**Research mobile robot with omnidirectional camera**

**Who and why**
- A university group is testing methods by which a robot finds its place indoors from camera images.
- It needs one robot that carries the cameras, the computer and the power supply, and that students can rebuild.

**What it must do**
- Drive at 1 m/s on smooth, level laboratory floors, and turn on the spot within a 1 m circle.
- See all round from an eye at least 1.0 m up: from the floor 0.8 m away to 10° above the horizon.
- Aim a second camera of up to 0.5 kg: ±80° sideways, ±25° up and down, at 80°/s or more. It must not drop when power is cut.
- Carry a third, fixed camera that looks ahead.
- Carry 20 kg of laboratory equipment.
- Run for 1.2 hours at an average of 90 W from a 24 V supply. The computer stays on during a battery change.

**Limits**
- At most 500 mm wide, 1,350 mm high and 40 kg.
- A 50 N knock at the very top must not bend anything.

**Safety**
- Sense obstacles ahead and to both sides in time to slow down.
- A touch at the front stops the wheels. An emergency button stops every motor.

**Must fit**
- The group's industrial PC: 260 x 76 mm, 149 mm high, 12 V, 60 W.
- C-mount cameras with IEEE 1394 leads.
- A 7 inch monitor, 168 x 116 x 24 mm, with four M4 threads on 30 x 38 mm.

**Making and cost**
- One robot a year. Middle price: sound bought parts, nothing exotic.
- The maker is a small machine and sheet-metal shop. It won't pay for moulds or dies, and one mechanic assembles the robot.

# The design

**One eye that stays still, one that turns**

The all-round view sets the layout, so I start there. A ring of six cameras needs six leads and six calibrations. A fisheye lens looking up spends most of its image on the ceiling. I choose one camera looking up into a convex hyperbolic mirror, which gives a single viewpoint at the mirror's inner focus, 1,120 mm above the floor.

The mirror could sit on the turning head, but a panorama gains nothing from turning, and every pan error would enter the position estimate. So it gets a fixed mast, and the aimed camera gets its own pan-tilt head beside it. The mast's lower part leans back round the head's sweep.

The mirror is turned aluminium, 50 mm across, polished and plated. An acrylic tube of 60 mm carries it, so no struts cross the view. A blackened needle on the axis stops stray reflections. The 186 mm disc above shades the mirror from ceiling lamps, and so limits the upward view: its edge is 22.4 mm above the focus at 93 mm radius, which is 13.5°. Downward, the ring under the tube lets me see the floor from 0.63 m. The mirror camera slides on four 6 mm stainless rods for focusing, and set screws lock it.

The forward camera stands on an arm beside the mast, 774 mm up. On the disc its lead would have to pass the mirror, and the guide for that lead would hide everything above 7° below the horizon in a sector of about 34°. From beside the mast it looks over the head. With a 1/3 inch sensor, 3.6 mm high, its 8 mm lens looks down by 162 x 1.8/8 = 36 mm as far as the head's foremost corner, and the head's top lies 50 mm below its axis.

**What keeps it upright**

Position estimates also need honest wheel counts. Omnidirectional wheels slip on their rollers, so I use two driven wheels and casters. With stock 200 x 50 mm foam-filled tyres, 100 rpm gives π x 0.2 x 100/60 = 1.05 m/s.

I estimate 31 kg, with the centre of mass about 100 mm behind the axle and 300 mm up. One central caster would put the sideways tipping line about 105 mm from that centre. Two casters at the rear corners make it about 165 mm. I leave out a front caster, because a third row of supports can lift the drive wheels off an uneven floor. The price is forward tipping: the casters lift at about 9.81 x 100/300 = 3.3 m/s², so the controller holds starts and stops to 2 m/s².

Soft casters would make the mirror nod. Each strut spring is therefore preloaded to 420 N against a stop. With the wheel trailing, that holds 420 x 40 x 0.89/92 = 163 N at the floor. Equipment of 20 kg, centred across the deck and 280 mm behind the axle, brings the load there to about 145 N, so at rest and at steady speed the arms stay on their stops.

**Driving the wheels**

Loaded, the robot is 51.5 kg. Accelerating at 1 m/s² with 10 N of rolling drag takes 62 N, or 3.1 N·m per wheel. A 50 W gearmotor gives 0.15 N·m x 32 x 0.73 = 3.5 N·m, and 4.8 N·m at its peak.

The gearhead's 8 mm shaft shouldn't carry the wheel. At 250 N, half the laden weight, and only 30 mm of overhang it would see 250 x 30/50 = 150 MPa before any bump. So a stainless axle runs in two 6902 bearings, 19 mm between centres. The outer one carries 250 x 54.5/19 = 720 N. A side push of 150 N at the tyre, when the robot turns, adds 150 x 100/19 = 790 N. The static rating is about 2.2 kN. The axle's hollow end floats on the gearhead's shaft and takes only torque.

**Aiming the second camera**

Pan is a stepper with a 4:1 belt, giving 1.1 N·m. Taking 3 kg at 90 mm and reaching 90°/s in 0.1 s, I need about 0.4 N·m. The pan shaft is hollow, with a 9 mm bore for the tilt leads.

Tilt is harder, because it must hold without power. The camera asks 0.5 x 9.81 x 0.061 = 0.30 N·m, and the cradle brings that to an estimated 0.46. A stepper with only a 1.5:1 belt would hold 0.03 N·m by its detent. A 19:1 gearhead in between raises this to 0.02 x 19 x 1.5 = 0.57 N·m before friction, and gives 1.6 N·m when running. That saves a brake. Pins stop pan at ±95° and tilt at ±32°; the controller keeps to ±90° and ±30°.

**A stop within 15 mm**

Eight sonars, each with an infrared ranger below, look out at 7, 22, 42 and 78° to each side. They sit in one folded band with eight equal facets. Within 0.6 m of an obstacle the robot slows to 0.2 m/s.

The routed ABS bumper is 438 mm wide with its rubber strip, so it covers the tyres. It slides 15 mm on two rods with play for a knock at one end, and trips a switch after 2 mm. From 0.2 m/s with a full load, the motors brake at 96/51.5 = 1.86 m/s² and need 11 mm of the remaining 13. The other 2 mm leave about 10 ms for switch and controller to react; that delay has still to be worked out, and if it is longer, the 0.2 m/s must come down. From full speed the laden robot needs about 300 mm, so the bumper alone can't make that safe.

The mushroom button stands on the pedestal, because a load on the rear deck could hide it there. It cuts all four motors. The bumper cuts the wheels, and the PC runs on.

**Building one, and getting back inside**

With one robot and no tooling, the shape of each piece follows from stock and simple clamping. The walls are 1.5 mm 5052 sheet, laser-cut and bent. Floor and deck are flat 5 mm 6061 plate. Caster arms and the plates of head and mast are milled from 6061, and shafts and spacers are turned. Where bores in one piece must line up, I ask for one set-up. Sonar holders and driver cover are printed in nylon powder, because their collars and thin walls would take many set-ups to mill.

The PC frame is sawn slotted profile, 30 and 20 mm square, so that students can move things. Motors, bearings, belts, dampers, casters, sensors and batteries are bought.

Two 12 V 7 Ah lead batteries lie low behind the axle and draw out through a rear door. Lithium would save weight that I don't need to save, and would add a protection circuit. A separate 12 V 5 Ah battery on the pedestal carries PC and display during a change.

Assembly runs upward: floor, posts and walls; drives, casters and wheels; sonar band and drive board; deck; batteries; frame and PC; head; mast. Leads are threaded before their housings go on. Each drive slides out through the side wall once its wheel and four floor screws are off. The leads of band and drive board have loops long enough to plug them from outside the body. The wiring to PC, head and stop button rises through one grommet in the deck.

**Against the brief**

- Width: met, 444 mm. The aslant bar over the PC reaches 225 mm to the right, the bumper 219 mm to the left.
- Height: met, 1,147 mm over the mirror's disc.
- Turning circle: met, 840 mm, set by the display's rear corner.
- Mass: 31 kg estimated, to be weighed.
- Speed: 1.05 m/s by calculation, to be tested.
- Eye height, floor view and 13° upward: met all round, as no lead or strut crosses the mirror's view.
- Aiming range: met, with one restriction. With the cradle tilted 5 to 8° up, its front corner touches the mast's upright at about 82° of left pan, only 2° beyond what is asked. The controller bars that corner.
- Aiming speed and holding without power: to be tested.
- Equipment of 20 kg: met by calculation on the rear deck only. Over the rear wall the deck sees 200 x 93 x 6/(380 x 5²) = 12 MPa, against a yield of 276. The stop button's seat is 163 mm above that deck, and its contact block hangs down to 117 mm; equipment under it must stay lower. Taller equipment must leave the way to the button free from the right. On the front deck a load can tip the robot.
- Running time: 90 W for 1.2 h is 108 Wh, 64% of the nominal 168. New lead cells give about that at this current, which leaves nothing for ageing, so 9 Ah batteries in the same case size must take their place. Running time is to be tested with them, as is the back-up during a battery change.
- Knock of 50 N: missed, as the robot tips first; the mast's joints are still to be tested. By calculation the upright doesn't bend: it sees 89 MPa at its upper screw hole, and even three times that at the hole's edge, 267 MPa, is under the 276 at which 6061-T6 yields. But two M4 screws hold the optics block by friction, and set screws hold its rods, so a knock may slip them: the block needs two dowel pins, and the rods' ends need seats for the set screws. The unladen robot also tips forward at about 304 x 100/1,147 = 27 N there, and sideways at 304 x 165/1,147 = 44 N. Skids just clear of the floor must catch it at 50 N from any side, at a sill and with a front load. For the knock alone they must bear at least 50 x 1,147/304 = 189 mm from the centre of mass; their height, their arms and the blow at a sill have still to be worked out.
- Obstacle sensing: to be tested. Coverage is thin between 42 and 78°, where each side needs one more sonar, and nothing but the cameras looks backward. The controller holds reversing to 0.2 m/s.
- Touch stop: missed for anything lower than 138 mm, which passes under the bumper and can meet the tyres or the front wall; the bumper needs an apron that reaches down to just clear of the floor. The rest is to be tested at 0.2 m/s. A sill that stops the wheels dead at full speed can still tip the robot.
- Emergency stop: to be tested. The circuit cuts all four motors.
- PC, monitor, mirror camera and forward camera: met, each has its mounting and leads.
- IEEE 1394 lead for the aimed camera: missed until the PC has a port for it. The lead itself is laid to the cradle, with slack for panning. The group must say whether its PC has a third such port, or room for a card.
- Price: not costed; bought parts and shop hours must be priced first.

The skids, apron, extra sonars, larger batteries, dowel pins and rod seats aren't in the model that follows. Release waits for them and for the PC's port.

Two small points for the fitter. The tilt flag clears one side of its sensors' slots by only 0.25 mm, and must be set with care. The forward camera's lead is drawn hanging to the right of the stop button; it must be tied along the spine instead, so that no hand catches in it.

design.py (build123d, millimetres) builds the pieces and their assembly, and ends with product, the parts list, where each made piece names the folder of its shop programs. Its other words: bodies: what moves as one, the first standing still; joins: how the copies of a body hold; joints: a tree, each at 0 in the pose drawn; stops: copies that meet at the end of a range; loops: pins that close a linkage; couples: gears, screws, belts and cables; rolls: how it runs on the floor; springs: their two ends; cables: drawn only; order: each copy with the way it comes from, and how far; show: about six seconds of the product at work; along: threaded on before the wire is fixed; bends: pressed aside as the other moves; carries: the load of its use; yearly: how many are made in a year; spec: the ratings, loads, sizes and flows of such a product; drives: what moves each axis; tools: tool points with their payload. Part 1 of 4:

FILE: design.py
"""Research mobile robot: differential-drive base, PC frame, pan-tilt head and a fixed mast with a mirror camera.

x runs to the robot's left, the front is -y, and the origin lies on the floor under the middle of the wheel axle.
"""

import math

from build123d import *


UP, DOWN, LEFT, RIGHT, BACK, FRONT = (0, 0, 1), (0, 0, -1), (1, 0, 0), (-1, 0, 0), (0, 1, 0), (0, -1, 0)
BOTH = (1, -1)
ON_BASE = (Align.CENTER, Align.CENTER, Align.MIN)
FROM_TOP = (Align.CENTER, Align.CENTER, Align.MAX)
PITCH = {2: 0.4, 3: 0.5, 4: 0.7, 5: 0.8, 6: 1.0, 8: 1.25, 10: 1.5}
CLEAR = {2: 2.4, 3: 3.4, 4: 4.5, 5: 5.5, 6: 6.6, 8: 9.0}
lead_in = 0.4


def sin(degrees):
    return math.sin(math.radians(degrees))


def cos(degrees):
    return math.cos(math.radians(degrees))


def polar(r, degrees):
    return r * cos(degrees), r * sin(degrees)


def ring_of(r, count, start=0):
    return [polar(r, start + k * 360 / count) for k in range(count)]


def corners(dx, dy, x=0, y=0):
    return [(x + a * dx / 2, y + b * dy / 2) for a in BOTH for b in BOTH]


def mirrored(half):
    """A whole outline from its half at +x."""
    return [*half, *((-c[0], *c[1:]) for c in reversed(half) if c[0])]


# Body
half_w, front_y, rear_y = 158, -90, 187
wall_t, bend_r = 1.5, 2
inner_w = half_w - wall_t
nose_x, nose_y = 114, -62                       # the front wall's corners are cut off between these
floor_z, floor_t = 62, 5
floor_top = floor_z + floor_t
shelf_z, shelf_t = 181, 2
shelf_top = shelf_z + shelf_t
deck_z, deck_t = 254, 5
deck_top = deck_z + deck_t
deck_outline = mirrored([(0, -166), (78, -166, 200), (192, -72, 90), (192, 170, 400), (180, 288, 30), (112, 350, 50), (0, 350)])
deck_slot, deck_slot_size = (173, 105), (40, 8)
rear_slot, rear_slot_size = (100, 334), (32, 8)
stop_at, stop_d = (-130, 278), 22                # emergency stop on the pedestal, above the loads on the rear deck
grommet_at, grommet_hole = (-40, 105), 26
post_w = 20                                      # posts inside the walls
post_x = inner_w - post_w / 2
post_ys = (-32, rear_y - wall_t - post_w / 2)
post_spots = [(s * post_x, y) for y in post_ys for s in BOTH]
wall_screw_zs, band_screw_zs = (105, 170), (198, 236)
bracket_screw_zs, clevis_screw_zs = (88, 156), (210, 226)
door_half, door_top, door_lap = 95, 215, 15      # opening for batteries and drive board in the rear wall
door_screws = [(s * (door_half + door_lap / 2), z) for s in BOTH for z in (80, 140, 200)]
DOOR = Plane((0, rear_y, 0), RIGHT, BACK).location
spacer_d, spacer_thread = 10, (4, 10)
spacer_spots = [(s * x, y) for x, y in ((32, -124), (110, -82)) for s in BOTH]  # set back to clear the sonars
panel_y, panel_z, panel_w, panel_h, panel_t = 127, 187, 58, 90, 2
panel_screws = corners(panel_w - 9, panel_h - 9)
rocker_spots, jack_spot, fuse_spot = [(0, 27), (0, 9), (0, -9)], (-10, -28), (9, -28)
plug_d, plug_z = 16, 82                          # blanked service hole in the front wall's left corner

# Sonar band: eight facets, each with a sonar and an infrared ranger under it
band_y, band_tail_y, band_play = -160, -20, 0.3  # it slides in between shelf and deck
facet_angles = (7, 22, 42, 78)
facet_l = (half_w + wall_t) / sum(cos(a) for a in facet_angles)
creases = [(sum(facet_l * cos(a) for a in facet_angles[:k]), band_y + sum(facet_l * sin(a) for a in facet_angles[:k])) for k in range(5)]
band_path = [(-half_w - wall_t, band_tail_y), *((-x, y) for x, y in creases[:0:-1]), *creases, (half_w + wall_t, band_tail_y)]
sonar_z, sonar_hole = 228, 42
sonar_face_d, sonar_seat, sonar_flange_d, sonar_depth = 38.4, 38.7, 42.9, 24  # SensComp 600 with its ranging module
ranger_drop, ranger_pitch = 31, 37               # Sharp GP2Y0A21: two holes on 37
holder_t, holder_boss = 3, 7
ranger_lead_y, ranger_lead_hole = -40, 5         # way for the ranger's lead
FACETS = [Plane((s * (x + facet_l / 2 * cos(a)), y + facet_l / 2 * sin(a), sonar_z), (cos(a), s * sin(a), 0), (s * sin(a), -cos(a), 0)).location
          for s in BOTH for (x, y), a in zip(creases, facet_angles)]

# Bumper
bumper_z, bumper_t, bumper_travel = 148, 20, 15
bumper_front, bumper_back, bumper_half, bumper_r = -190, -110, 216, 74
bumper_heel_x, bumper_heel_y = 108, front_y - bumper_travel
bumper_dimples, dimple_d, dimple_depth = [(-128, -158), (0, -158), (128, -158)], 30, 3
tyre_relief_w, tyre_relief_depth, tyre_relief_h = 44, 6, 14  # under the rear edge, clears each tyre when the bumper swings
strip_t, strip_h = 3, 10
guide_x, guide_w, guide_l = 92, 24, 36           # guide posts behind the front wall
guide_front = front_y + wall_t
guide_back = guide_front + guide_l
guide_screw_zs, guide_foot_ys = (91, 165), (-78, -44)
guide_rod_d, guide_rod_l, guide_web = 8, 100, 4  # ISO 7379 shoulder screw
rod_head_d, rod_head_h = 13, 5.5
guide_relief = (12, 7.2)                         # the hole in the rear web leaves room for the swing
cam_d, cam_l, cam_ramp, cam_bore = 17, 17, 2.5, 7.9  # pressed on under the rod's head
rod_head_y = guide_back + cam_l
spring_seat_y, dowel_d, dowel_l = -120, 10, 14   # the rod ends in a cross dowel
dowel_y = rod_head_y - guide_rod_l - dowel_d / 2
bumper_spring = dict(wire=1, outer=11.5, active_coils=8, free_length=42, fitted_length=front_y - spring_seat_y)  # 13 N at rest, 29 N right in
switch_t, switch_pitch, lever_tip = 6.4, 9.5, (7, -11.9)  # Omron SS-5GL13; it trips after 2 of the bumper's 15
switch_y, switch_z = rod_head_y + 1 - lever_tip[0], bumper_z + rod_head_d / 2 - lever_tip[1]
switch_holes = [(s * switch_pitch / 2, 0) for s in BOTH]
switch_plate_t, switch_setting, ear_y, ear_z = 3, 1.8, -30, 161
SWITCH = Pos(-switch_t / 2, switch_y, switch_z) * Plane.YZ.location

# Drive: the frame of one side lies on the axle, x outward
wheel_d, tyre_w, wheel_x = 200, 50, 187
axle_z = wheel_d / 2
DRIVES = [Pos(0, 0, axle_z), Pos(0, 0, axle_z) * Rot(0, 0, 180)]
ALONG_X = Plane.YZ.location
rim_d, bead_d, bead_w, lip_t, dish_depth, hub_cap_d = 110, 92, 38, 3, 5, 30
window_r, window_w, window_arc, spoke_angle = 28, 20, 52, -50
flange_screws = ring_of(32, 3, spoke_angle)
axle_d, key_w, key_l, key_x = 12, 4, 20, 184     # DIN 6885 key
seat_d, bearing_bore, bearing_w = 28, 15, 7      # 6902 bearings, in pairs in both wheel blocks and in the neck
bearing_spacer_l, lip_d, ring_shoulder_d = 12, 23, 18
pair_l = 2 * bearing_w + bearing_spacer_l
journal_press, slip = 0.01, 0.02                 # on a shaft's diameter: k6 in a bearing, f7 in a hub
bead_squeeze, bead_stretch = 1.5, 2.5            # of the tyre: between rim and flange, and on the rim's diameter
block_w, block_top, block_lip, bearing_cap_t, block_play = 42, 22, 5, 3, 0.5
block_end = half_w - bearing_cap_t
motor_x, motor_l = block_end - pair_l - block_lip, 122
wheel_bearing_xs = (motor_x + block_lip, block_end - bearing_w)
block_feet = corners(16, 28, (motor_x + block_end) / 2)
motor_screws, motor_pilot = ring_of(17.5, 4, 45), 25
motor_shaft_d, motor_shaft_l, motor_key_w, motor_key_to = 8, 18, 3, 5.2  # the gearhead's shaft comes with its key
quill_d, quill_l, quill_key_l, chip_hole = 8.1, 22, 16, 4.5  # the axle's hollow end floats on that shaft and takes only its torque
clip_groove_d, clip_groove_w, clip_t = 14.3, 1.1, 1          # circlip DIN 471 15 x 1
axle_end_x, axle_thread = wheel_bearing_xs[0] - 2.5, (6, 14)
rim_x = wheel_x - bead_w / 2
dish_x = wheel_x + bead_w / 2 + lip_t - dish_depth

# Batteries and boards
battery_size, battery_play, hat_foam = (65, 151, 94), 3, (18, 30, 4)
pull_w, pull_l, pull_t, pull_loop = 20, 60, 0.6, 22  # a finger loop on each battery
door_foam, door_foam_gap = (120, 60, 10), 7      # presses the batteries against their stop
battery_y = rear_y - door_foam_gap - battery_size[1] / 2
hat_half, hat_foot, hat_l, hat_y = battery_size[0] + battery_play + wall_t, 20, 116, 92
hat_top = floor_top + battery_size[2] + battery_play + wall_t
hat_nut_hole = 5.4
hat_path = [(hat_half + hat_foot, floor_top + wall_t), (hat_half, floor_top + wall_t), (hat_half, hat_top),
            (-hat_half, hat_top), (-hat_half, floor_top + wall_t), (-hat_half - hat_foot, floor_top + wall_t)]
hat_feet = corners(2 * hat_half + 24, hat_l - 30, 0, hat_y)
board_t, standoff_l, standoff_hole, board_margin = 1.6, 10, 4.2, 5

# Sprung casters: (y, z) in the middle plane of each, behind a rear post
caster_pivot, strut_foot, strut_head = (206, 138), (246, 138), (205, 218)
caster_lift, arm_w, lug_w, slot_w, caster_plate_t, clevis_w = 8, 50, 12, 12.4, 8, 25
arm_bottom, swivel_x, swivel_y, caster_d, caster_trail = 66, 14, 280, 50, -18
pivot_d = 6                                      # ISO 7379 shoulder screws
strut_l = math.dist(strut_foot, strut_head)
strut_lean = math.degrees(math.atan2(strut_foot[0] - strut_head[0], strut_head[1] - strut_foot[1]))
arm_lever = strut_foot[0] - caster_pivot[0]
strut_stroke = strut_l - math.dist(strut_head, (caster_pivot[0] + arm_lever * cos(caster_lift), caster_pivot[1] + arm_lever * sin(caster_lift)))
strut_seats = (27, strut_l - 19)                 # the spring's ends, measured from the foot
strut_spring = dict(wire=4, outer=27, active_coils=5, free_length=54, fitted_length=strut_seats[1] - strut_seats[0])  # 420 N: 165 N on the castor
strut_seat_d, strut_seat_t, strut_neck_d = 28, 3, 8
CASTERS = [Pos(s * post_x, 0, 0) for s in BOTH]
SWIVELS = [Pos(s * (post_x - swivel_x), swivel_y, arm_bottom) for s in BOTH]
STRUT = Pos(0, *strut_foot) * Rot(strut_lean, 0, 0)

# Frame of slotted profile: side, slot, lip, pocket, depth of slot, core
PROFILE_30, PROFILE_20 = (30, 8.2, 2.2, 16.5, 9, 6.8), (20, 6.2, 1.8, 11, 6.1, 4.2)
END_THREADS = {PROFILE_30: (8, 18), PROFILE_20: (5, 16)}  # size and depth, tapped into the core hole
rail_w, bar_w = PROFILE_30[0], PROFILE_20[0]
rail_x, rail_y, rail_l = 137, -52, 268
rail_z, rail_top = deck_top + rail_w / 2, deck_top + rail_w
cross_ys, cross_l = (-33, -2, 43, 172), 2 * rail_x - rail_w  # the two middle ones lie under the PC
leg_ys = (145, 199)
leg_spots = [(s * rail_x, y) for y in leg_ys for s in BOTH]
pc_post_spots = [(rail_x, -24), (-rail_x, 72)]
pc_size, pc_x, pc_y = (260, 76, 149), -10, 20
pc_top = rail_top + pc_size[2]
pc_ports, pc_plug_l = [(y, z) for y in (14, -14) for z in range(30, 131, 25)], 26
pc_used = (0, 1, 2, 3, 4, 5, 8, 9)               # two ports stay free
clamp_l, clamp_overhang = 412, 32
clamp_foam, clamp_gap = (150, 18, 4.5), 3        # between bar and PC
pc_post_l = pc_size[2] + clamp_gap
key_hole = 6.5                                   # for the key of a screw whose head lies in the far slot
clamp_span = math.dist(*pc_post_spots)
CLAMP_BAR = Plane((*pc_post_spots[0], rail_top + pc_post_l + bar_w / 2), UP, Vector(pc_post_spots[1]) - Vector(pc_post_spots[0])).location
angle_w, angle_t, angle_l, angle_ys = 25, 3, 26, (5, 196)
ANGLES = [Pos(s * (rail_x + rail_w / 2), y, deck_top) * Rot(0, 0, 90 - s * 90) for y in angle_ys for s in BOTH]
angle_hole = rail_w / 2
BATTERY_STOP = Pos(0, battery_y - battery_size[1] / 2, floor_top) * Rot(0, 0, -90)
battery_stop_spot = (0, BATTERY_STOP.position.Y - angle_hole)
pc_stop_xs, pc_stop_t = (-95, 78), 2.5
pc_corner_size, pc_corner_foot = (14, 24, 20), (13, 20, 5)
PC_CORNER = Pos(pc_x - pc_size[0] / 2, -24, rail_top)
pc_corner_screw = (-rail_x, PC_CORNER.position.Y - pc_corner_foot[1] / 2)
pc_back = pc_y + pc_size[1] / 2
pc_strap_xs, pc_strap_w, pc_strap_t, pc_screw_zs = (110, -110), 20, 3, (12, 26)  # straps from the rail to the PC's wall-mount threads
PC_STRAPS = [Plane((x, pc_back, rail_top), RIGHT, BACK).location for x in pc_strap_xs]
converter_size, converter_at = (97, 38, 159), (52, 98)
converter_feet = [(converter_at[0] + s * 54, converter_at[1]) for s in BOTH]
table_top, table_t = 422, 6
table_z = table_top - table_t
repeater_size, vga_size, connector_size, aux_fuse_size = (36, 16, 12), (30, 16, 30), (34, 14, 20), (36, 10, 10)
aux_size, aux_at = (90, 70, 101), (96, 188)      # 12 V 5 Ah block that backs up display and PC
pad_size = (75, 50, 2)                           # hook-and-loop pad under it
AUX = Pos(*aux_at, table_top + pad_size[2])
aux_clamp_w, aux_clamp_t, aux_clamp_leg = 36, 2, 21  # behind it
aux_back, aux_lip_z = aux_at[1] + aux_size[1] / 2 + 0.5, AUX.position.Z + aux_size[2] + battery_play
aux_clamp_path = [(aux_back - aux_clamp_leg, aux_lip_z), (aux_back, aux_lip_z), (aux_back, table_top), (aux_back + aux_clamp_leg, table_top)]
aux_clamp_screws = [(aux_at[0] + s * 10, aux_back + 13) for s in BOTH]
puck_at, puck_d = (-112, 16), 48
cover_size, cover_at, cover_wall = (66, 80, 46), (-124, 196), 2
cover_ears = [(0, s * (cover_size[1] / 2 + 6)) for s in BOTH]

BOARDS = {"Drive board": ((124, 110), (0, hat_y, hat_top - wall_t)), "Sonar board": ((130, 62), (0, -85, shelf_z)),
          "Head board": ((58, 72), (*cover_at, table_z))}
board_holes = {name: corners(w - 2 * board_margin, d - 2 * board_margin) for name, ((w, d), _) in BOARDS.items()}
# Where the leads plug in, from the middle of each board
SOCKETS = {
    "Drive board": {"battery": (52, 30), "stop switch": (55, 8), "head": (55, -4), "left motor": (42, -47), "right motor": (-42, -47),
                    "left encoder": (27, -49), "right encoder": (-27, -49),
                    "left bumper": (14, -49), "right bumper": (-14, -49), "sonar link": (0, -49), "USB": (-22, 44)},
    "Sonar board": {"link": (30, 26), **{f"{kind} {k + 1}": (s * (7 + 13 * (k % 4)), y) for kind, y in (("sonar", -16), ("ranger", -26))
                                         for k, s in enumerate([1] * 4 + [-1] * 4)}},
    "Head board": {"supply": (24, 21), "pan motor": (-24.5, -14), "tilt motor": (-24.5, 10), "pan home": (24.5, -13), "tilt up": (24.5, -2),
                   "tilt down": (24.5, 9), "USB": (9, -33)},
}
standoff_spots = {name: [(x + a, y + b) for a, b in board_holes[name]] for name, (_, (x, y, z)) in BOARDS.items()}

# Head: its frame lies where pan and tilt axes meet
head_x, head_y, head_z = -30, 200, 611
HEAD = Pos(head_x, head_y, head_z)
pan_range, tilt_range = 95, 32                   # from home to each stop; the controller keeps to 90 and 30
plate_t = 8
housing_half, housing_front, housing_back = 42, -35, 95
housing_foot = table_top - head_z
pan_deck_top, pan_deck_t = -109, 10
pan_deck_z = pan_deck_top - pan_deck_t
pan_deck_screw_ys, housing_foot_ys, housing_port = (-22, 20, 66), (-18, 78), (18, -162)
neck_w, neck_lip, neck_screws = 48, 3, corners(33, 33)
neck_top = pan_deck_top + pair_l + neck_lip
pan_bearing_zs = (pan_deck_top, neck_top - neck_lip - bearing_w)
pan_shaft_d, pan_bore, bush_d, turntable_d, turntable_t = bearing_bore, 9, 12, 74, 6
turntable_z = neck_top + 2
yoke_z = turntable_z + turntable_t
yoke_top, yoke_half_l, yoke_screws = yoke_z + plate_t, 20, corners(40, 22)
vane_r, vane_t, vane_edge, vane_arc = 33, 2, -90, 100  # covers the sensor at every pan angle left of home
pin_press = 0.02                                 # ISO 2338 pins, in reamed holes
pan_pin_d, pan_pin_l, pan_pin_r, pan_pin_angle = 4, 12, 19, 90  # runs in a groove of the neck, whose ends stop the pan
pan_groove_w, pan_groove_depth = 5, 4.5
pan_groove_arc = 2 * (pan_range - math.degrees((pan_groove_w - pan_pin_d) / 2 / pan_pin_r))
sensor_pitch = 19                                # Omron EE-SX67 pattern: two holes on 19
pan_sensor_z = -98
belt_pitch, belt_w, pulley_l = 3, 9, 17          # HTD 3M belts
pulley_screw_z, flat_depth = 14.5, 0.5
pan_flat, pinion_flat, tilt_flat = -90, 90, 135  # the ways that the flats for the pulleys' set screws face
stepper_shafts = {"pan": (5, 25), "tilt": (8, 27)}
pan_teeth, pan_centres = (60, 15), 59.9          # belt 240-3M
pan_pulley_z = pan_deck_z - 1 - pulley_l
bridge_z, bridge_l = pan_pulley_z - 1 - plate_t, 50
bridge_screw_ys = (pan_centres - 9, pan_centres + 9)
stepper_w, stepper_screws, stepper_pilot = 42.3, corners(31, 31), 22  # NEMA 17
cheek_x, cheek_screw_ys, cheek_pin_ys = 59, (-7, 7), (-15, 15)
locating_d, locating_l = 3, 14                   # two pins locate each cheek and each arm
cheek_out = cheek_x + plate_t
tilt_teeth, tilt_centres, tilt_lean = (36, 24), 80.8, 26  # belt 252-3M
tilt_motor = (tilt_centres * sin(tilt_lean), tilt_centres * cos(tilt_lean))
tilt_pulley_x = cheek_out + 2
gearhead_d, gearhead_l, gearhead_screws = 36, 44, ring_of(14, 4, 45 - tilt_lean)
tilt_setting, pilot_pocket = 2, 2.5
collar_x, collar_w, cable_rod_at, cable_rod_d, cable_rod_l = 15.5, 22, (22, 33), 4, 70
arm_x, cradle_z = 87, -40
cradle_half = arm_x + plate_t
cradle_top = cradle_z + plate_t
cradle_screw_y, cradle_pin_ys, arm_back = -48, (-54.5, -41.5), 27
camera_slots, camera_slot_l = [(x, -52) for x in (-36, 0, 36)], 23  # for 1/4-20 camera screws
camera_slot_w, camera_recess_w, camera_recess = 6.6, 10.5, 5
tilt_pin_d, tilt_pin_l = 6, 35                   # the right arm's back edge meets it at both ends of the tilt
tilt_pin_y = (arm_back + tilt_pin_d / 2) / cos(tilt_range)
boss_d, boss_t, boss_screws = 44, 7, ring_of(15, 6)
stub_d, journal_d, stub_end_x, stub_play = 10, 8, 46, 0.1  # end play at each stub
tilt_seat_d, tilt_bearing_w = 15.995, 5
flag_r, flag_x, tilt_sensor_r, tilt_sensor_angles = 30, 49, 44, (20, 95)
TILT_SENSORS = [Pos(-cheek_x, 0, 0) * ALONG_X * Rot(0, 0, a + 90) * Pos(0, -tilt_sensor_r, 0) for a in tilt_sensor_angles]
cradle_plug_d, cradle_plug_l = 19, 39            # IEEE 1394 plug for a camera on the cradle
PAN_SENSOR = Plane((0, -neck_w / 2, pan_sensor_z), LEFT, FRONT).location

# Mast: its plates are drawn in (y, z) of the robot
mast_x, mast_y = 51, 265
upright_x, upright_t, spine_t = 44, 10, 12
spine_x = upright_x + upright_t
upright_front, upright_back, upright_top = 266, 296, 788
spine_back = 332
spine_screws, spine_foot_ys, stay_at = [(319, 598), (319, 564)], (243, 263), (252, 484)
stay_x = head_x + housing_half + plate_t
ROD_BLOCK = Pos(mast_x, mast_y, upright_top)
rod_d, rod_spots, rod_depth = 6, corners(60, 18), 18
rod_block_size, apron_w, apron_h = (74, 32, 22), 54, 58
apron_screws = [(upright_x + upright_t / 2 - mast_x, z) for z in (-8, -46)]
ring_z = 1046
rod_z = upright_top + rod_block_size[2] - rod_depth
camera_size, camera_z, camera_plug_l = (44, 33, 88), 902, 33
lens_seat = camera_size[2] + 11
notch_w, notch_z, coupler_at, coupler_l, tie_h = 38, 7, (8, 7), 33, 5
clamp_z, clamp_h, clamp_back = 947, 28, 28
camera_screws = corners(26, 14, 0, clamp_h / 2)
display_size, display_turn, display_y, display_z = (168, 116, 24), 26, 340, 693
bracket_t, bracket_r, bracket_h, bracket_y = 3, 5, 96, 282
knob_at, bracket_screw_at = (289, 728), (289, 672)
display_screws = corners(30, 38, -28)            # AMPS pattern
bracket_path = [(spine_x, bracket_y), (spine_x, display_y), (spine_x + 60 * cos(display_turn), display_y + 60 * sin(display_turn))]
DISPLAY = Pos(spine_x, display_y, display_z) * Rot(0, 0, display_turn) * Plane((6, 0, 0), RIGHT, BACK).location

# Mirror unit: its frame lies under the ring, on the optical axis
OPTICS = Pos(mast_x, mast_y, ring_z)
ring_d, ring_t, ring_bore = 76, 8, 36
tube_d, tube_wall, tube_l, spigot_h = 60, 2, 80, 2.5
tube_seat = tube_d - 2 * tube_wall + 0.4         # bored true in both ends
spigot_d = tube_seat - 0.1
rod_l, ring_screw_z = ring_z + ring_t - 0.5 - rod_z, 4.5
cap_d, cap_t, cap_z = 62, 9, ring_t + tube_l
mirror_r, mirror_a, mirror_b, mirror_land, mirror_pilot = 25, 40, 25, 1.5, 12  # hyperboloid; it sees up to the disc's edge, 13 degrees above the horizon
mirror_top = cap_z - spigot_h
needle_stem, needle_collar, needle_tip_z, nut_seat_z = 4, 6, 14, cap_z + cap_t - 6
disc_d, disc_t, disc_z = 186, 2, cap_z + cap_t
disc_screw_ys = (-20, 20)
top_camera_size, top_camera_x, top_camera_y = (38, 50, 32), 112, 275  # beside the mast, out of the mirror's view
top_camera_screw_ys = (top_camera_y - 12, top_camera_y + 12)
camera_arm_z, camera_arm_t, camera_arm_screws = 752, 6, [(288, 768), (288, 780)]  # high enough to look over the head
lead_d = 6


def mirror_sag(r):
    return mirror_a * (math.sqrt(1 + (r / mirror_b) ** 2) - 1)


mirror_apex = mirror_top - mirror_land - mirror_sag(mirror_r)
needle_z = mirror_apex + mirror_sag(needle_collar / 2 + 0.2)


# ---------------------------------------------------------------- sketches and features


def outline(points, plane=Plane.XY):
    """A polygon of (a, b) or (a, b, corner radius)."""
    if sum(p[0] * q[1] - q[0] * p[1] for p, q in zip(points, [*points[1:], points[0]])) < 0:
        points = points[::-1]
    with BuildSketch(plane) as shape:
        Polygon(*[p[:2] for p in points], align=None)
        for p in points:
            if len(p) > 2:
                fillet(shape.vertices().sort_by_distance((*p[:2], 0))[0], p[2])
    return shape.sketch


def folded(path, t, r, plane=Plane.XY):
    """The section of a bent sheet that lies to the left of path."""
    points = [Vector(p) for p in path]
    normals = [Vector(a.Y - b.Y, b.X - a.X).normalized() for a, b in zip(points, points[1:])]
    near, far = [path[0]], [tuple(points[0] + normals[0] * t)[:2]]
    for p, m, n in zip(points[1:], normals, normals[1:]):
        to_left = m.cross(n).Z > 0
        near.append((p.X, p.Y, r + t * to_left))
        far.append((*tuple(p + (m + n) * (t / (1 + m.dot(n))))[:2], r + t * (not to_left)))
    return outline([*near, path[-1], tuple(points[-1] + normals[-1] * t)[:2], *far[::-1]], plane)


def profile_section(side, slot, lip, pocket, depth, core):
    """Four T-slots round a core hole."""
    edge, floor = side / 2, side / 2 - depth
    web = floor - 1.1
    with BuildSketch() as shape:
        RectangleRounded(side, side, 1.5)
        Circle(core / 2, mode=Mode.SUBTRACT)
        with PolarLocations(0, 4):
            Polygon(*mirrored([(web, floor), (pocket / 2, floor + pocket / 2 - web), (pocket / 2, edge - lip), (slot / 2, edge - lip),
                               (slot / 2, edge + 1)]), align=None, mode=Mode.SUBTRACT)
    return shape.sketch


def turned(profile):
    revolve(outline(profile, Plane.XZ), Axis.Z)


def on(way, level, spots):
    """Places on the face that looks toward way, at that coordinate; spots hold the two other coordinates."""
    k = [abs(v) for v in way].index(1)
    return [Plane(origin=(*spot[:k], level, *spot[k:]), z_dir=way).location for spot in spots]


def within(frames, places):
    return [frame * place for frame in (frames if isinstance(frames, list) else [frames]) for place in places]


def drilled(places, d, depth):
    with Locations(*places):
        Cylinder(d / 2, depth, align=FROM_TOP, mode=Mode.SUBTRACT)


def tapped(places, d, depth):
    """A blind thread, and the tap drill's three pitches beyond it."""
    drilled(places, d, depth)
    drilled(places, d - PITCH[d], depth + 3 * PITCH[d])


def seated(places, d, depth):
    """A bore with a lead-in."""
    drilled(places, d, depth)
    with Locations(*places):
        Cone(d / 2, d / 2 + lead_in, lead_in, align=FROM_TOP, mode=Mode.SUBTRACT)


def countersunk(places, d, depth):
    drilled(places, CLEAR[d], depth)
    with Locations(*places):
        Cone(d / 2, 1.12 * d, 0.62 * d, align=FROM_TOP, mode=Mode.SUBTRACT)


def counterbored(places, d, depth, head_depth):
    drilled(places, CLEAR[d], depth)
    drilled(places, {3: 6.5, 4: 8, 5: 10, 6: 11}[d], head_depth)


def block(x0, x1, y0, y1, z0, z1, mode=Mode.ADD):
    with Locations(((x0 + x1) / 2, (y0 + y1) / 2, (z0 + z1) / 2)):
        Box(abs(x1 - x0), abs(y1 - y0), abs(z1 - z0), mode=mode)


def flatted(d, angle, z0, z1):
    """A flat on a shaft of that diameter."""
    with Locations(Rot(0, 0, angle)):
        block(d / 2 - flat_depth, d, -d / 2, d / 2, z0, z1, Mode.SUBTRACT)


def rounds(*steps):
    """Coaxial cylinders (d, z0, z1)."""
    for d, z0, z1 in steps:
        with Locations((0, 0, min(z0, z1))):
            Cylinder(d / 2, abs(z1 - z0), align=ON_BASE)


def sleeve(outside, bore, length, edge=0.3):
    a, b = bore / 2, outside / 2
    return [(a, 0), (b - edge, 0), (b, edge), (b, length - edge), (b - edge, length), (a, length)]


# ---------------------------------------------------------------- body

front_path = [(-half_w + 0.3, nose_y - 0.4), (-nose_x, front_y), (nose_x, front_y), (half_w - 0.3, nose_y - 0.4)]
shell_path = [(half_w, nose_y + 1), (half_w, rear_y), (-half_w, rear_y), (-half_w, nose_y + 1)]
strip_path = [(-bumper_half - strip_t, bumper_back - 2), (-bumper_half - strip_t, bumper_front - strip_t),
              (bumper_half + strip_t, bumper_front - strip_t), (bumper_half + strip_t, bumper_back - 2)]
nose_way = Vector(front_path[3]) - Vector(front_path[2])
PLUG = Plane(Vector(*front_path[2], plug_z) + nose_way * 0.45, nose_way, (nose_way.Y, -nose_way.X, 0)).location
PANEL = Pos(half_w, panel_y, panel_z) * ALONG_X
floor_screw_spots = [*post_spots, *((s * guide_x, y) for s in BOTH for y in guide_foot_ys), *((s * x, y) for s in BOTH for x, y in block_feet)]
shelf_screw_spots = [(s * guide_x, guide_front + guide_l / 2) for s in BOTH]
angle_foot_spots = [tuple((place * Pos(angle_hole, 0)).position)[:2] for place in ANGLES]


def sides(level, spots):
    """The same places on the left and the right wall."""
    return [*on(LEFT, level, spots), *on(RIGHT, -level, spots)]


def make_floor_plate():
    edge = inner_w - 0.3
    with BuildPart() as plate:
        extrude(outline(mirrored([(nose_x - 1, guide_front + 0.3, 3), (edge, nose_y + 1.5, 3), (edge, rear_y - wall_t - 0.3, 3)])), floor_t)
        drilled(on(UP, floor_t, floor_screw_spots), CLEAR[5], floor_t)
        drilled(on(UP, floor_t, hat_feet), CLEAR[4], floor_t)
        drilled(on(UP, floor_t, [battery_stop_spot]), 5, floor_t)
    return plate.part


def make_post():
    height = deck_z - floor_top
    with BuildPart() as post:
        Box(post_w, post_w, height, align=ON_BASE)
        fillet(post.edges().filter_by(Axis.Z), bend_r)
        tapped(on(DOWN, 0, [(0, 0)]), 5, 13)
        tapped(on(UP, height, [(0, 0)]), 5, 11)
        drilled(on(LEFT, post_w / 2, [(0, z - floor_top) for z in wall_screw_zs + band_screw_zs]), 4, post_w)
        drilled(on(BACK, post_w / 2, [(0, z - floor_top) for z in bracket_screw_zs + clevis_screw_zs]), 5, post_w)
    return post.part


def make_body_shell():
    with BuildPart() as shell:
        extrude(folded(shell_path, wall_t, bend_r, Plane.XY.offset(floor_z)), deck_z - floor_z)
        block(-half_w, half_w, nose_y, creases[-1][1] + 2, shelf_z, deck_z, Mode.SUBTRACT)  # the sonar band takes over here
        drilled(sides(half_w, [(y, z) for y in post_ys for z in wall_screw_zs] + [(post_ys[0], z)
                for z in band_screw_zs] + [(post_ys[1], band_screw_zs[1])]), CLEAR[4], wall_t)
        block(-half_w, half_w, -block_w / 2 - block_play, block_w / 2 + block_play, floor_z, axle_z + block_top + block_play,
              Mode.SUBTRACT)  # each drive slides out here, behind its wheel
        drilled(on(BACK, rear_y, [(s * post_x, z) for s in BOTH for z in bracket_screw_zs + clevis_screw_zs]), CLEAR[5], wall_t)
        drilled(within(PANEL, on(UP, 0, panel_screws)), standoff_hole, wall_t)
        extrude(outline([(*c, 3) for c in mirrored([(20, -37), (20, 37)])], Plane(PANEL)), -wall_t, mode=Mode.SUBTRACT)
        extrude(outline(mirrored([(door_half, floor_z - 1), (door_half, door_top, 6)]), Plane(DOOR)), -wall_t, mode=Mode.SUBTRACT)
        drilled(within(DOOR, on(UP, 0, door_screws)), standoff_hole, wall_t)
    return shell.part


def make_battery_door():
    half = door_half + door_lap
    with BuildPart() as door:
        extrude(outline(mirrored([(half, floor_z, 3), (half, door_top + door_lap, 6)])), wall_t)
        with BuildSketch():
            with Locations(*[(x, door_top - 24) for x in range(-72, 73, 12)]):
                SlotOverall(30, 4, rotation=90)  # vents for the batteries and the bridges
        extrude(amount=wall_t, mode=Mode.SUBTRACT)
        drilled(on(UP, wall_t, door_screws), CLEAR[3], wall_t)
    return door.part


def make_front_wall():
    with BuildPart() as wall:
        extrude(folded(front_path, wall_t, bend_r, Plane.XY.offset(floor_z)), shelf_z - floor_z)
        drilled(on(FRONT, front_y, [(s * guide_x, z) for s in BOTH for z in guide_screw_zs]), CLEAR[4], wall_t)
        drilled(on(FRONT, front_y, [(s * guide_x, bumper_z) for s in BOTH]), guide_rod_d + 0.8, wall_t)
        drilled([PLUG], plug_d, wall_t)
    return wall.part


def make_sonar_band():
    with BuildPart() as band:
        extrude(folded(band_path, wall_t, bend_r, Plane.XY.offset(shelf_top + band_play)), deck_z - shelf_top - 2 * band_play)
        drilled(FACETS, sonar_hole, wall_t)
        drilled(within(FACETS, on(UP, 0, [(s * ranger_pitch / 2, -ranger_drop) for s in BOTH])), CLEAR[3], wall_t)
        drilled(within(FACETS, on(UP, 0, [(0, ranger_lead_y)])), ranger_lead_hole, wall_t)
        drilled(sides(half_w + wall_t, [(post_ys[0], z) for z in band_screw_zs]), CLEAR[4], wall_t)
    return band.part


def make_shelf():  # closes the sonar band from below
    back = post_ys[0] - post_w / 2 - 1
    with BuildPart() as shelf:
        extrude(outline(mirrored([*((*c, 3) for c in creases[:-1]), (creases[-1][0] - 0.5, back)])), shelf_t)
        drilled(on(UP, shelf_t, spacer_spots + shelf_screw_spots), CLEAR[4], shelf_t)
        drilled(on(UP, shelf_t, standoff_spots["Sonar board"]), standoff_hole, shelf_t)
    return shelf.part


def make_shelf_spacer():
    length, r = deck_z - shelf_top, spacer_d / 2
    with BuildPart() as spacer:
        turned([(0, 0), (r - 0.5, 0), (r, 0.5), (r, length - 0.5), (r - 0.5, length), (0, length)])
        tapped(on(DOWN, 0, [(0, 0)]) + on(UP, length, [(0, 0)]), *spacer_thread)
    return spacer.part


def make_deck():
    with BuildPart() as deck:
        extrude(outline(deck_outline), deck_t)
        with BuildSketch():
            with Locations(*[(s * deck_slot[0], deck_slot[1]) for s in BOTH]):
                SlotOverall(*deck_slot_size, rotation=90)
            with Locations(*[(s * rear_slot[0], rear_slot[1]) for s in BOTH]):
                SlotOverall(*rear_slot_size)
            with Locations(grommet_at):
                Circle(grommet_hole / 2)
        extrude(amount=deck_t, mode=Mode.SUBTRACT)
        countersunk(on(UP, deck_t, post_spots), 5, deck_t)
        countersunk(on(UP, deck_t, spacer_spots), 4, deck_t)
        drilled(on(UP, deck_t, angle_foot_spots), CLEAR[5], deck_t)
        drilled(on(UP, deck_t, converter_feet), 4, deck_t)
    return deck.part


def make_switch_panel():
    with BuildPart() as panel:
        with BuildSketch():
            RectangleRounded(panel_w, panel_h, 2)
            with Locations(*rocker_spots):
                Rectangle(19.2, 12.9, mode=Mode.SUBTRACT)  # cut-out of a KCD1 rocker
        extrude(amount=panel_t)
        drilled(on(UP, panel_t, panel_screws), CLEAR[3], panel_t)
        drilled(on(UP, panel_t, [jack_spot]), 8.2, panel_t)
        drilled(on(UP, panel_t, [fuse_spot]), 12.2, panel_t)
    return panel.part


def make_battery_hat():  # the batteries slide in under it, and it carries the drive board
    with BuildPart() as hat:
        extrude(folded(hat_path, wall_t, bend_r, Plane.XZ), hat_l / 2, both=True)
        drilled(on(UP, floor_top + wall_t, [(x, y - hat_y) for x, y in hat_feet]), hat_nut_hole, wall_t)
        drilled(on(UP, hat_top, board_holes["Drive board"]), standoff_hole, wall_t)
    return hat.part


def make_sonar_holder():
    """Its rim shows through the band; the ranger's screws draw it against the inside."""
    ears = [(s * ranger_pitch / 2, -ranger_drop) for s in BOTH]
    with BuildPart() as holder:
        extrude(outline(mirrored([(23, -ranger_drop - 4.5, 4), (23, 23, 20)])), -holder_t)
        rounds((sonar_hole - 0.5, 0, wall_t + 1.5))
        block(-4, 4, ranger_lead_y - 3.5, -ranger_drop, -holder_t, 0)
        with Locations((0, ranger_lead_y)):
            Cylinder(ranger_lead_hole / 2 - 0.2, wall_t + 0.5, align=ON_BASE)  # bushes the hole in the band
            Cylinder(1.3, 4 * holder_t, mode=Mode.SUBTRACT)
        with Locations(*ears):
            Cylinder(4, holder_boss, align=FROM_TOP)
        drilled(on(UP, wall_t + 1.5, [(0, 0)]), sonar_seat, wall_t + 1.5 + holder_t)
        drilled(on(UP, 0, ears), 2.3, holder_boss)
    return holder.part


def make_board(name):
    with BuildPart() as board:
        with BuildSketch():
            RectangleRounded(*BOARDS[name][0], 2)
        extrude(amount=board_t)
        drilled(on(UP, board_t, board_holes[name]), 3.2, board_t)
    return board.part


def make_drive_board():
    return make_board("Drive board")


def make_sonar_board():
    return make_board("Sonar board")


def make_head_board():
    return make_board("Head board")


# ---------------------------------------------------------------- bumper


def make_bumper():
    half = [(bumper_half, bumper_front, bumper_r), (bumper_half, bumper_back, 2), (bumper_heel_x + 10, bumper_back, 10), (bumper_heel_x, bumper_heel_y, 4)]
    rods = [(s * guide_x, 0) for s in BOTH]
    with BuildPart() as bumper:
        extrude(outline(mirrored(half)), bumper_t / 2, both=True)
        drilled(on(UP, bumper_t / 2, bumper_dimples), dimple_d, dimple_depth)
        drilled(on(BACK, bumper_heel_y, rods), bumper_spring["outer"] + 1, bumper_heel_y - spring_seat_y)
        drilled(on(BACK, spring_seat_y, rods), guide_rod_d, spring_seat_y - dowel_y + dowel_d)
        drilled(on(DOWN, -bumper_t / 2, [(x, dowel_y) for x, _ in rods]), dowel_d, (bumper_t + dowel_l) / 2)
        with BuildSketch(Plane.XY.offset(-bumper_t / 2)):
            with Locations(*[(s * wheel_x, bumper_back) for s in BOTH]):
                RectangleRounded(tyre_relief_w, 2 * tyre_relief_depth, 5.5)
        extrude(amount=tyre_relief_h, mode=Mode.SUBTRACT)
    return bumper.part


def make_bumper_strip():
    """A soft buffer that stands proud of the edge."""
    with BuildPart() as strip:
        extrude(folded(strip_path, strip_t, bumper_r), strip_h / 2, both=True)
    return strip.part


def make_guide_post():  # carries front wall, shelf and bumper switch
    """The rod swings sideways in the pocket, so that a knock on one end of the bumper doesn't jam it."""
    r, half, face = 3.2, guide_rod_d / 2 + 0.05, Plane.YZ.offset(guide_w / 2)
    side = [(guide_front, floor_top), (ear_y, floor_top), (ear_y, floor_top + 24, r), (guide_back, floor_top + 56, 10), (guide_back, ear_z, r),
            (ear_y, ear_z), (ear_y, shelf_z), (guide_front, shelf_z)]
    pocket = [(y, bumper_z + z, r) for y, z in ((guide_front + guide_web, -half), (guide_back - guide_web, -half), (guide_back - guide_web, half),
                                                (guide_front + guide_web, half))]
    with BuildPart() as post:
        extrude(outline(side, face), -guide_w)
        extrude(outline(pocket, face), -(guide_w + guide_relief[0] + 1) / 2, mode=Mode.SUBTRACT)
        block(-switch_t / 2, guide_w, guide_back, ear_y, bumper_z, shelf_z, Mode.SUBTRACT)  # leaves an ear for the switch
        drilled(within(SWITCH, on(UP, 0, switch_holes)), CLEAR[2] + switch_setting, guide_w)  # wide, to set the point at which it trips
        drilled(on(FRONT, guide_front, [(0, bumper_z)]), guide_rod_d + 0.2, guide_l)
        drilled(on(BACK, guide_back, [(0, bumper_z)]), *guide_relief)
        with Locations(*on(BACK, guide_back - guide_relief[1], [(0, bumper_z)])):
            Cone(0, guide_relief[0] / 2, 0.3 * guide_relief[0], align=FROM_TOP, mode=Mode.SUBTRACT)  # the drill's point
        tapped(on(FRONT, guide_front, [(0, z) for z in guide_screw_zs]), 4, 12)
        tapped(on(DOWN, floor_top, [(0, y) for y in guide_foot_ys]), 5, 13)
        tapped(on(UP, shelf_z, [(0, shelf_screw_spots[0][1])]), 4, 10)
    return post.part


def make_switch_plate():  # takes both screws of a switch, behind the post's ear
    with BuildPart() as plate:
        with BuildSketch():
            RectangleRounded(switch_pitch + 9, 9, 2)
        extrude(amount=switch_plate_t)
        drilled(on(UP, switch_plate_t, switch_holes), 2, switch_plate_t)
    return plate.part


def make_switch_cam():
    """Its ramp trips the switch, and its barrel keeps it tripped for the rest of the stroke."""
    bore, r = cam_bore / 2, cam_d / 2
    with BuildPart() as cam:
        turned([(bore, 0), (r - 0.3, 0), (r, 0.3), (r, cam_l - cam_ramp), (rod_head_d / 2, cam_l), (bore + lead_in, cam_l), (bore, cam_l - lead_in)])
    return cam.part


def make_coil(spring):
    with BuildPart() as coil:
        Cylinder(spring["outer"] / 2, spring["fitted_length"], align=ON_BASE)
        Cylinder(spring["outer"] / 2 - spring["wire"], spring["fitted_length"], align=ON_BASE, mode=Mode.SUBTRACT)
    return coil.part


def make_bumper_spring():
    return make_coil(bumper_spring)


def make_strut_spring():
    return make_coil(strut_spring)


# ---------------------------------------------------------------- drive and wheels

drive_floor = floor_top - axle_z
key_depth, hub_key_depth, hub_key_w = 2.5, 1.8, key_w + 0.08
quill_key_to, quill_key_w = motor_key_to + 0.2, motor_key_w + 0.04
# Lengths along the axle, from its inner end
clip_z, collar_z, hub_z, axle_l = (x - axle_end_x for x in (wheel_bearing_xs[0], block_end, rim_x, dish_x - 0.5))
journal_r = (bearing_bore + journal_press) / 2
journal_side = [(journal_r - 0.5, 0), (journal_r, 0.5), (journal_r, collar_z), (ring_shoulder_d / 2, collar_z)]


def make_bearing_block():
    """The bearings' seat and the gearhead's pilot are bored in line."""
    length = block_end - motor_x
    with BuildPart() as housing:
        extrude(outline(mirrored([(block_w / 2, drive_floor), (block_w / 2, block_top, 3)]), Plane.YZ.offset(motor_x)), length)
        seated(on(RIGHT, motor_x, [(0, 0)]), motor_pilot, block_lip)
        seated(on(LEFT, block_end, [(0, 0)]), seat_d, pair_l)
        drilled(on(LEFT, block_end, motor_screws), CLEAR[4], length)
        tapped(on(DOWN, drive_floor, block_feet), 5, 13)
    return housing.part


def make_bearing_cap():  # shuts the outer rings in; the gearhead's screws pass through it
    with BuildPart() as cap:
        extrude(outline(mirrored([(block_w / 2, drive_floor + block_play, 1), (block_w / 2, block_top, 3)])), bearing_cap_t)
        drilled(on(UP, bearing_cap_t, [(0, 0)]), lip_d, bearing_cap_t)
        drilled(on(UP, bearing_cap_t, motor_screws), CLEAR[4], bearing_cap_t)
    return cap.part


def make_bearing_spacer():  # between the outer rings
    with BuildPart() as spacer:
        turned(sleeve(seat_d - 0.1, lip_d, bearing_spacer_l))
    return spacer.part


def make_inner_spacer():  # between the inner rings
    with BuildPart() as spacer:
        turned(sleeve(ring_shoulder_d + 1, bearing_bore + 0.1, bearing_spacer_l))
    return spacer.part


def make_axle():  # along z, from its inner end
    r = (axle_d - slip) / 2
    with BuildPart() as axle:
        turned([(0, 0), *journal_side, (ring_shoulder_d / 2, hub_z), (r, hub_z), (r, axle_l - 0.5), (r - 0.5, axle_l), (0, axle_l)])
        with BuildSketch(Plane.XY.offset(clip_z)):
            Circle(bearing_bore)
            Circle(clip_groove_d / 2, mode=Mode.SUBTRACT)
        extrude(amount=-clip_groove_w, mode=Mode.SUBTRACT)
        seated(on(DOWN, 0, [(0, 0)]), quill_d, quill_l)
        block(0, quill_key_to, -quill_key_w / 2, quill_key_w / 2, 0, quill_key_l, Mode.SUBTRACT)
        drilled(on(LEFT, journal_r, [(0, quill_key_l)]), chip_hole, journal_r)  # the keyway runs out here
        tapped(on(UP, axle_l, [(0, 0)]), *axle_thread)
        with BuildSketch(Plane((0, axle_d / 2, key_x - axle_end_x), UP, BACK)):
            SlotOverall(key_l, key_w)
        extrude(amount=-key_depth, mode=Mode.SUBTRACT)
    return axle.part


def make_rim():
    """Three spokes; z runs outward from the inner face."""
    bead, lip, face, dish = bead_d / 2, rim_d / 2, bead_w + lip_t, hub_cap_d / 2 + 0.5
    with BuildPart() as rim:
        turned([(axle_d / 2, 0), (bead - 1, 0), (bead, 1), (bead, bead_w), (lip, bead_w), (lip, face - 1), (lip - 1, face), (dish, face),
                (dish, face - dish_depth), (axle_d / 2, face - dish_depth)])
        with BuildSketch():
            for k in range(3):
                with BuildLine(mode=Mode.PRIVATE) as middle:
                    CenterArc((0, 0), window_r, spoke_angle + 60 + 120 * k - window_arc / 2, window_arc)
                SlotArc(middle.edge(), window_w)
        extrude(amount=face, mode=Mode.SUBTRACT)
        block(0, axle_d / 2 + hub_key_depth, -hub_key_w / 2, hub_key_w / 2, 0, face, Mode.SUBTRACT)
        tapped(on(DOWN, 0, flange_screws), 4, 11)
    return rim.part


def make_rim_flange():  # the tyre's inner lip
    with BuildPart() as flange:
        Cylinder(rim_d / 2, lip_t, align=ON_BASE)
        drilled(on(UP, lip_t, [(0, 0)]), ring_shoulder_d + 1, lip_t)
        drilled(on(UP, lip_t, flange_screws), CLEAR[4], lip_t)
    return flange.part


def make_hub_cap():
    r, top = hub_cap_d / 2, dish_depth + 3
    with BuildPart() as cap:
        turned([(CLEAR[6] / 2, 0), (r, 0), (r, top - 1), (r - 1, top), (9, top), (9, 4), (CLEAR[6] / 2, 4)])
    return cap.part


# ---------------------------------------------------------------- casters

caster_face = rear_y + caster_plate_t


def make_caster_bracket():
    y, z = caster_pivot
    with BuildPart() as bracket:
        block(-12, 12, rear_y, caster_face, 76, 166)
        extrude(outline([(caster_face, z - 10), (y + 10, z - 10), (y + 10, z + 10), (caster_face, z + 10)], Plane.YZ), lug_w / 2, both=True)
        drilled(on(LEFT, lug_w / 2, [caster_pivot]), pivot_d, lug_w)
        drilled(on(FRONT, rear_y, [(0, z) for z in bracket_screw_zs]), CLEAR[5], caster_plate_t)
    return bracket.part


def make_strut_clevis():
    y, z = strut_head
    with BuildPart() as clevis:
        extrude(outline([(rear_y, z - 14), (caster_face, z - 14), (y + 8, z - 6, 7), (y + 8, z + 6, 7), (caster_face, z + 14), (rear_y, z + 14)],
                        Plane.YZ), clevis_w / 2, both=True)
        block(-slot_w / 2, slot_w / 2, caster_face, y + 10, z - 15, z + 15, Mode.SUBTRACT)
        drilled(on(LEFT, clevis_w / 2, [strut_head]), pivot_d, clevis_w)
        drilled(on(FRONT, rear_y, [(0, z) for z in clevis_screw_zs]), CLEAR[5], caster_plate_t)
    return clevis.part


def make_caster_arm():
    """Its heel rests on the bracket while the strut's preload bears the robot."""
    y, z = caster_pivot
    side = [(caster_face, 106, 2), (222, 100, 10), (240, arm_bottom, 3), (293, arm_bottom, 3), (293, 97, 3), (262, 99, 7), (262, 128, 6),
            (252, z + 10, 8), (caster_face + 1.5, z + 10, 9), (caster_face + 1.5, 122), (caster_face, 116)]
    with BuildPart() as arm:
        extrude(outline(side, Plane.YZ), arm_w / 2, both=True)
        block(-slot_w / 2, slot_w / 2, rear_y, 270, z - 15, z + 15, Mode.SUBTRACT)
        drilled(on(LEFT, arm_w / 2, [caster_pivot, strut_foot]), pivot_d, arm_w)
        tapped(on(DOWN, arm_bottom, [(s * swivel_x, swivel_y) for s in BOTH]), 10, 18)  # the inner one takes the castor
    return arm.part


# ---------------------------------------------------------------- frame and pedestal


def make_side_rail():
    """Along z from its front end; y is up."""
    lip, depth = PROFILE_30[2], PROFILE_30[4]
    uprights = [(0, y - rail_y) for y in (*leg_ys, *(y for _, y in pc_post_spots))]
    with BuildPart() as rail:
        extrude(profile_section(*PROFILE_30), rail_l)
        drilled(on(FRONT, -rail_w / 2, uprights), 9, lip + 0.5)  # lets the screw's head into the slot
        drilled(on(FRONT, depth - rail_w / 2, uprights), CLEAR[5], rail_w - depth)
        drilled(on(LEFT, rail_w / 2, [(0, y - rail_y) for y in cross_ys]), key_hole, rail_w)
    return rail.part


def make_tapped_profile(section, length):
    with BuildPart() as bar:
        extrude(profile_section(*section), length)
        drilled(on(DOWN, 0, [(0, 0)]) + on(UP, length, [(0, 0)]), *END_THREADS[section])
    return bar.part


def make_cross_rail():
    return make_tapped_profile(PROFILE_30, cross_l)


def make_pedestal_leg():
    return make_tapped_profile(PROFILE_20, table_z - rail_top)


def make_pc_post():
    return make_tapped_profile(PROFILE_20, pc_post_l)


def make_clamp_bar():
    """Lies aslant over the PC and presses it onto the rails; x is up."""
    with BuildPart() as bar:
        extrude(profile_section(*PROFILE_20), clamp_l)
        drilled(on(LEFT, bar_w / 2, [(0, clamp_overhang), (0, clamp_overhang + clamp_span)]), CLEAR[5], bar_w)
    return bar.part


def make_rail_angle():
    with BuildPart() as angle:
        extrude(outline([(0, 0), (angle_w, 0), (angle_w, angle_t), (angle_t, angle_t), (angle_t, angle_w), (0, angle_w)], Plane.XZ), angle_l / 2, both=True)
        drilled(on(UP, angle_t, [(angle_hole, 0)]), CLEAR[5], angle_t)
        drilled(on(LEFT, angle_t, [(0, angle_hole)]), CLEAR[5], angle_t)
    return angle.part


def make_pc_corner():
    """Stands on the right rail against the PC's end."""
    (w, d, h), (reach, ahead, t) = pc_corner_size, pc_corner_foot
    with BuildPart() as corner:
        extrude(outline([(-w, -ahead, 2), (reach, -ahead, 2), (reach, 0, 2), (0, 0, 4.5), (0, d), (-w, d)]), t)
        block(-w, 0, 0, d, 0, h)
        drilled(on(UP, t, [(pc_corner_screw[0] - PC_CORNER.position.X, -ahead / 2)]), CLEAR[5], t)
    return corner.part


def make_pc_strap():  # y = 0 is the rail's top
    with BuildPart() as strap:
        extrude(outline(mirrored([(pc_strap_w / 2, 5 - rail_w, 3), (pc_strap_w / 2, pc_screw_zs[1] + 8, 3)])), pc_strap_t)
        drilled(on(UP, pc_strap_t, [(0, -rail_w / 2)]), CLEAR[5], pc_strap_t)
        drilled(on(UP, pc_strap_t, [(0, z) for z in pc_screw_zs]), CLEAR[4], pc_strap_t)
    return strap.part


def make_battery_clamp():  # backs the battery on the pedestal and holds it down
    with BuildPart() as clamp:
        extrude(folded(aux_clamp_path, aux_clamp_t, bend_r, Plane.YZ.offset(aux_at[0])), aux_clamp_w / 2, both=True)
        drilled(on(UP, table_top + aux_clamp_t, aux_clamp_screws), CLEAR[4], aux_clamp_t)
    return clamp.part


housing_foot_spots = [(head_x + s * (housing_half + plate_t / 2), head_y + y) for s in BOTH for y in housing_foot_ys]

spine_foot_spots = [(spine_x + spine_t / 2, y) for y in spine_foot_ys]
cover_screw_spots = [(cover_at[0] + x, cover_at[1] + y) for x, y in cover_ears]


def make_pedestal_top():
    with BuildPart() as plate:
        extrude(outline([(-160, 133, 3), (148, 133, 3), (148, 216, 3), (120, 248, 8), (76, 248, 10), (76, 298, 8), (-160, 298, 8)]),
                table_t)
        countersunk(on(UP, table_t, leg_spots), 5, table_t)
        drilled(on(UP, table_t, housing_foot_spots), CLEAR[4], table_t)
        drilled(on(UP, table_t, spine_foot_spots), CLEAR[6], table_t)
        drilled(on(UP, table_t, standoff_spots["Head board"]), standoff_hole, table_t)
        drilled(on(UP, table_t, cover_screw_spots), 3, table_t)
        drilled(on(UP, table_t, aux_clamp_screws), 4, table_t)
        drilled(on(UP, table_t, [stop_at]), stop_d + 0.4, table_t)
    return plate.part


def make_driver_cover():
    w, d, h = cover_size
    with BuildPart() as cover:
        Box(w, d, h, align=ON_BASE)
        fillet(cover.edges().filter_by(Axis.Z), 3)
        extrude(outline([(*c, 3) for c in mirrored([(5, -d / 2 - 11), (5, d / 2 + 11)])]), 3)
        Box(w - 2 * cover_wall, d - 2 * cover_wall, h - cover_wall, align=ON_BASE, mode=Mode.SUBTRACT)
        drilled(on(UP, 3, cover_ears), CLEAR[3], 3)
        block(0, w, 8, 32, 0, 38, Mode.SUBTRACT)  # ways for the leads, open below so that it lifts off them
        block(-1, 19, -d, 0, 3, 28, Mode.SUBTRACT)
        block(5, 19, -d, 0, 0, 3, Mode.SUBTRACT)
        with Locations(*[(-w / 2, y, h - 18) for y in range(-24, 25, 8)]):
            Box(3 * cover_wall, 3, 20, mode=Mode.SUBTRACT)  # vents
    return cover.part


# ---------------------------------------------------------------- pan-tilt head

pan_deck_screws = [(y, pan_deck_top - pan_deck_t / 2) for y in pan_deck_screw_ys]
bridge_screws = [(y, bridge_z + plate_t / 2) for y in bridge_screw_ys]
sensor_holes = [(s * sensor_pitch / 2, 0) for s in BOTH]
cheek_feet, cheek_pins = ([(s * (cheek_x + plate_t / 2), y) for s in BOTH for y in ys] for ys in (cheek_screw_ys, cheek_pin_ys))
arm_feet, arm_pins = ([(s * (arm_x + plate_t / 2), y) for s in BOTH for y in ys] for ys in ([cradle_screw_y], cradle_pin_ys))
pan_pin_at = polar(pan_pin_r, pan_pin_angle)
TILT_MOTOR = Pos(cheek_x, *tilt_motor) * ALONG_X
COLLAR = Pos(collar_x, *tilt_motor) * ALONG_X
STUBS = [Pos(stub_end_x, 0, 0) * ALONG_X, Rot(0, 0, 180) * Pos(stub_end_x, 0, 0) * ALONG_X]
FLAG = Pos(-cheek_x + 1, 0, 0) * ALONG_X
stub_flat_end = tilt_pulley_x + pulley_l - stub_end_x
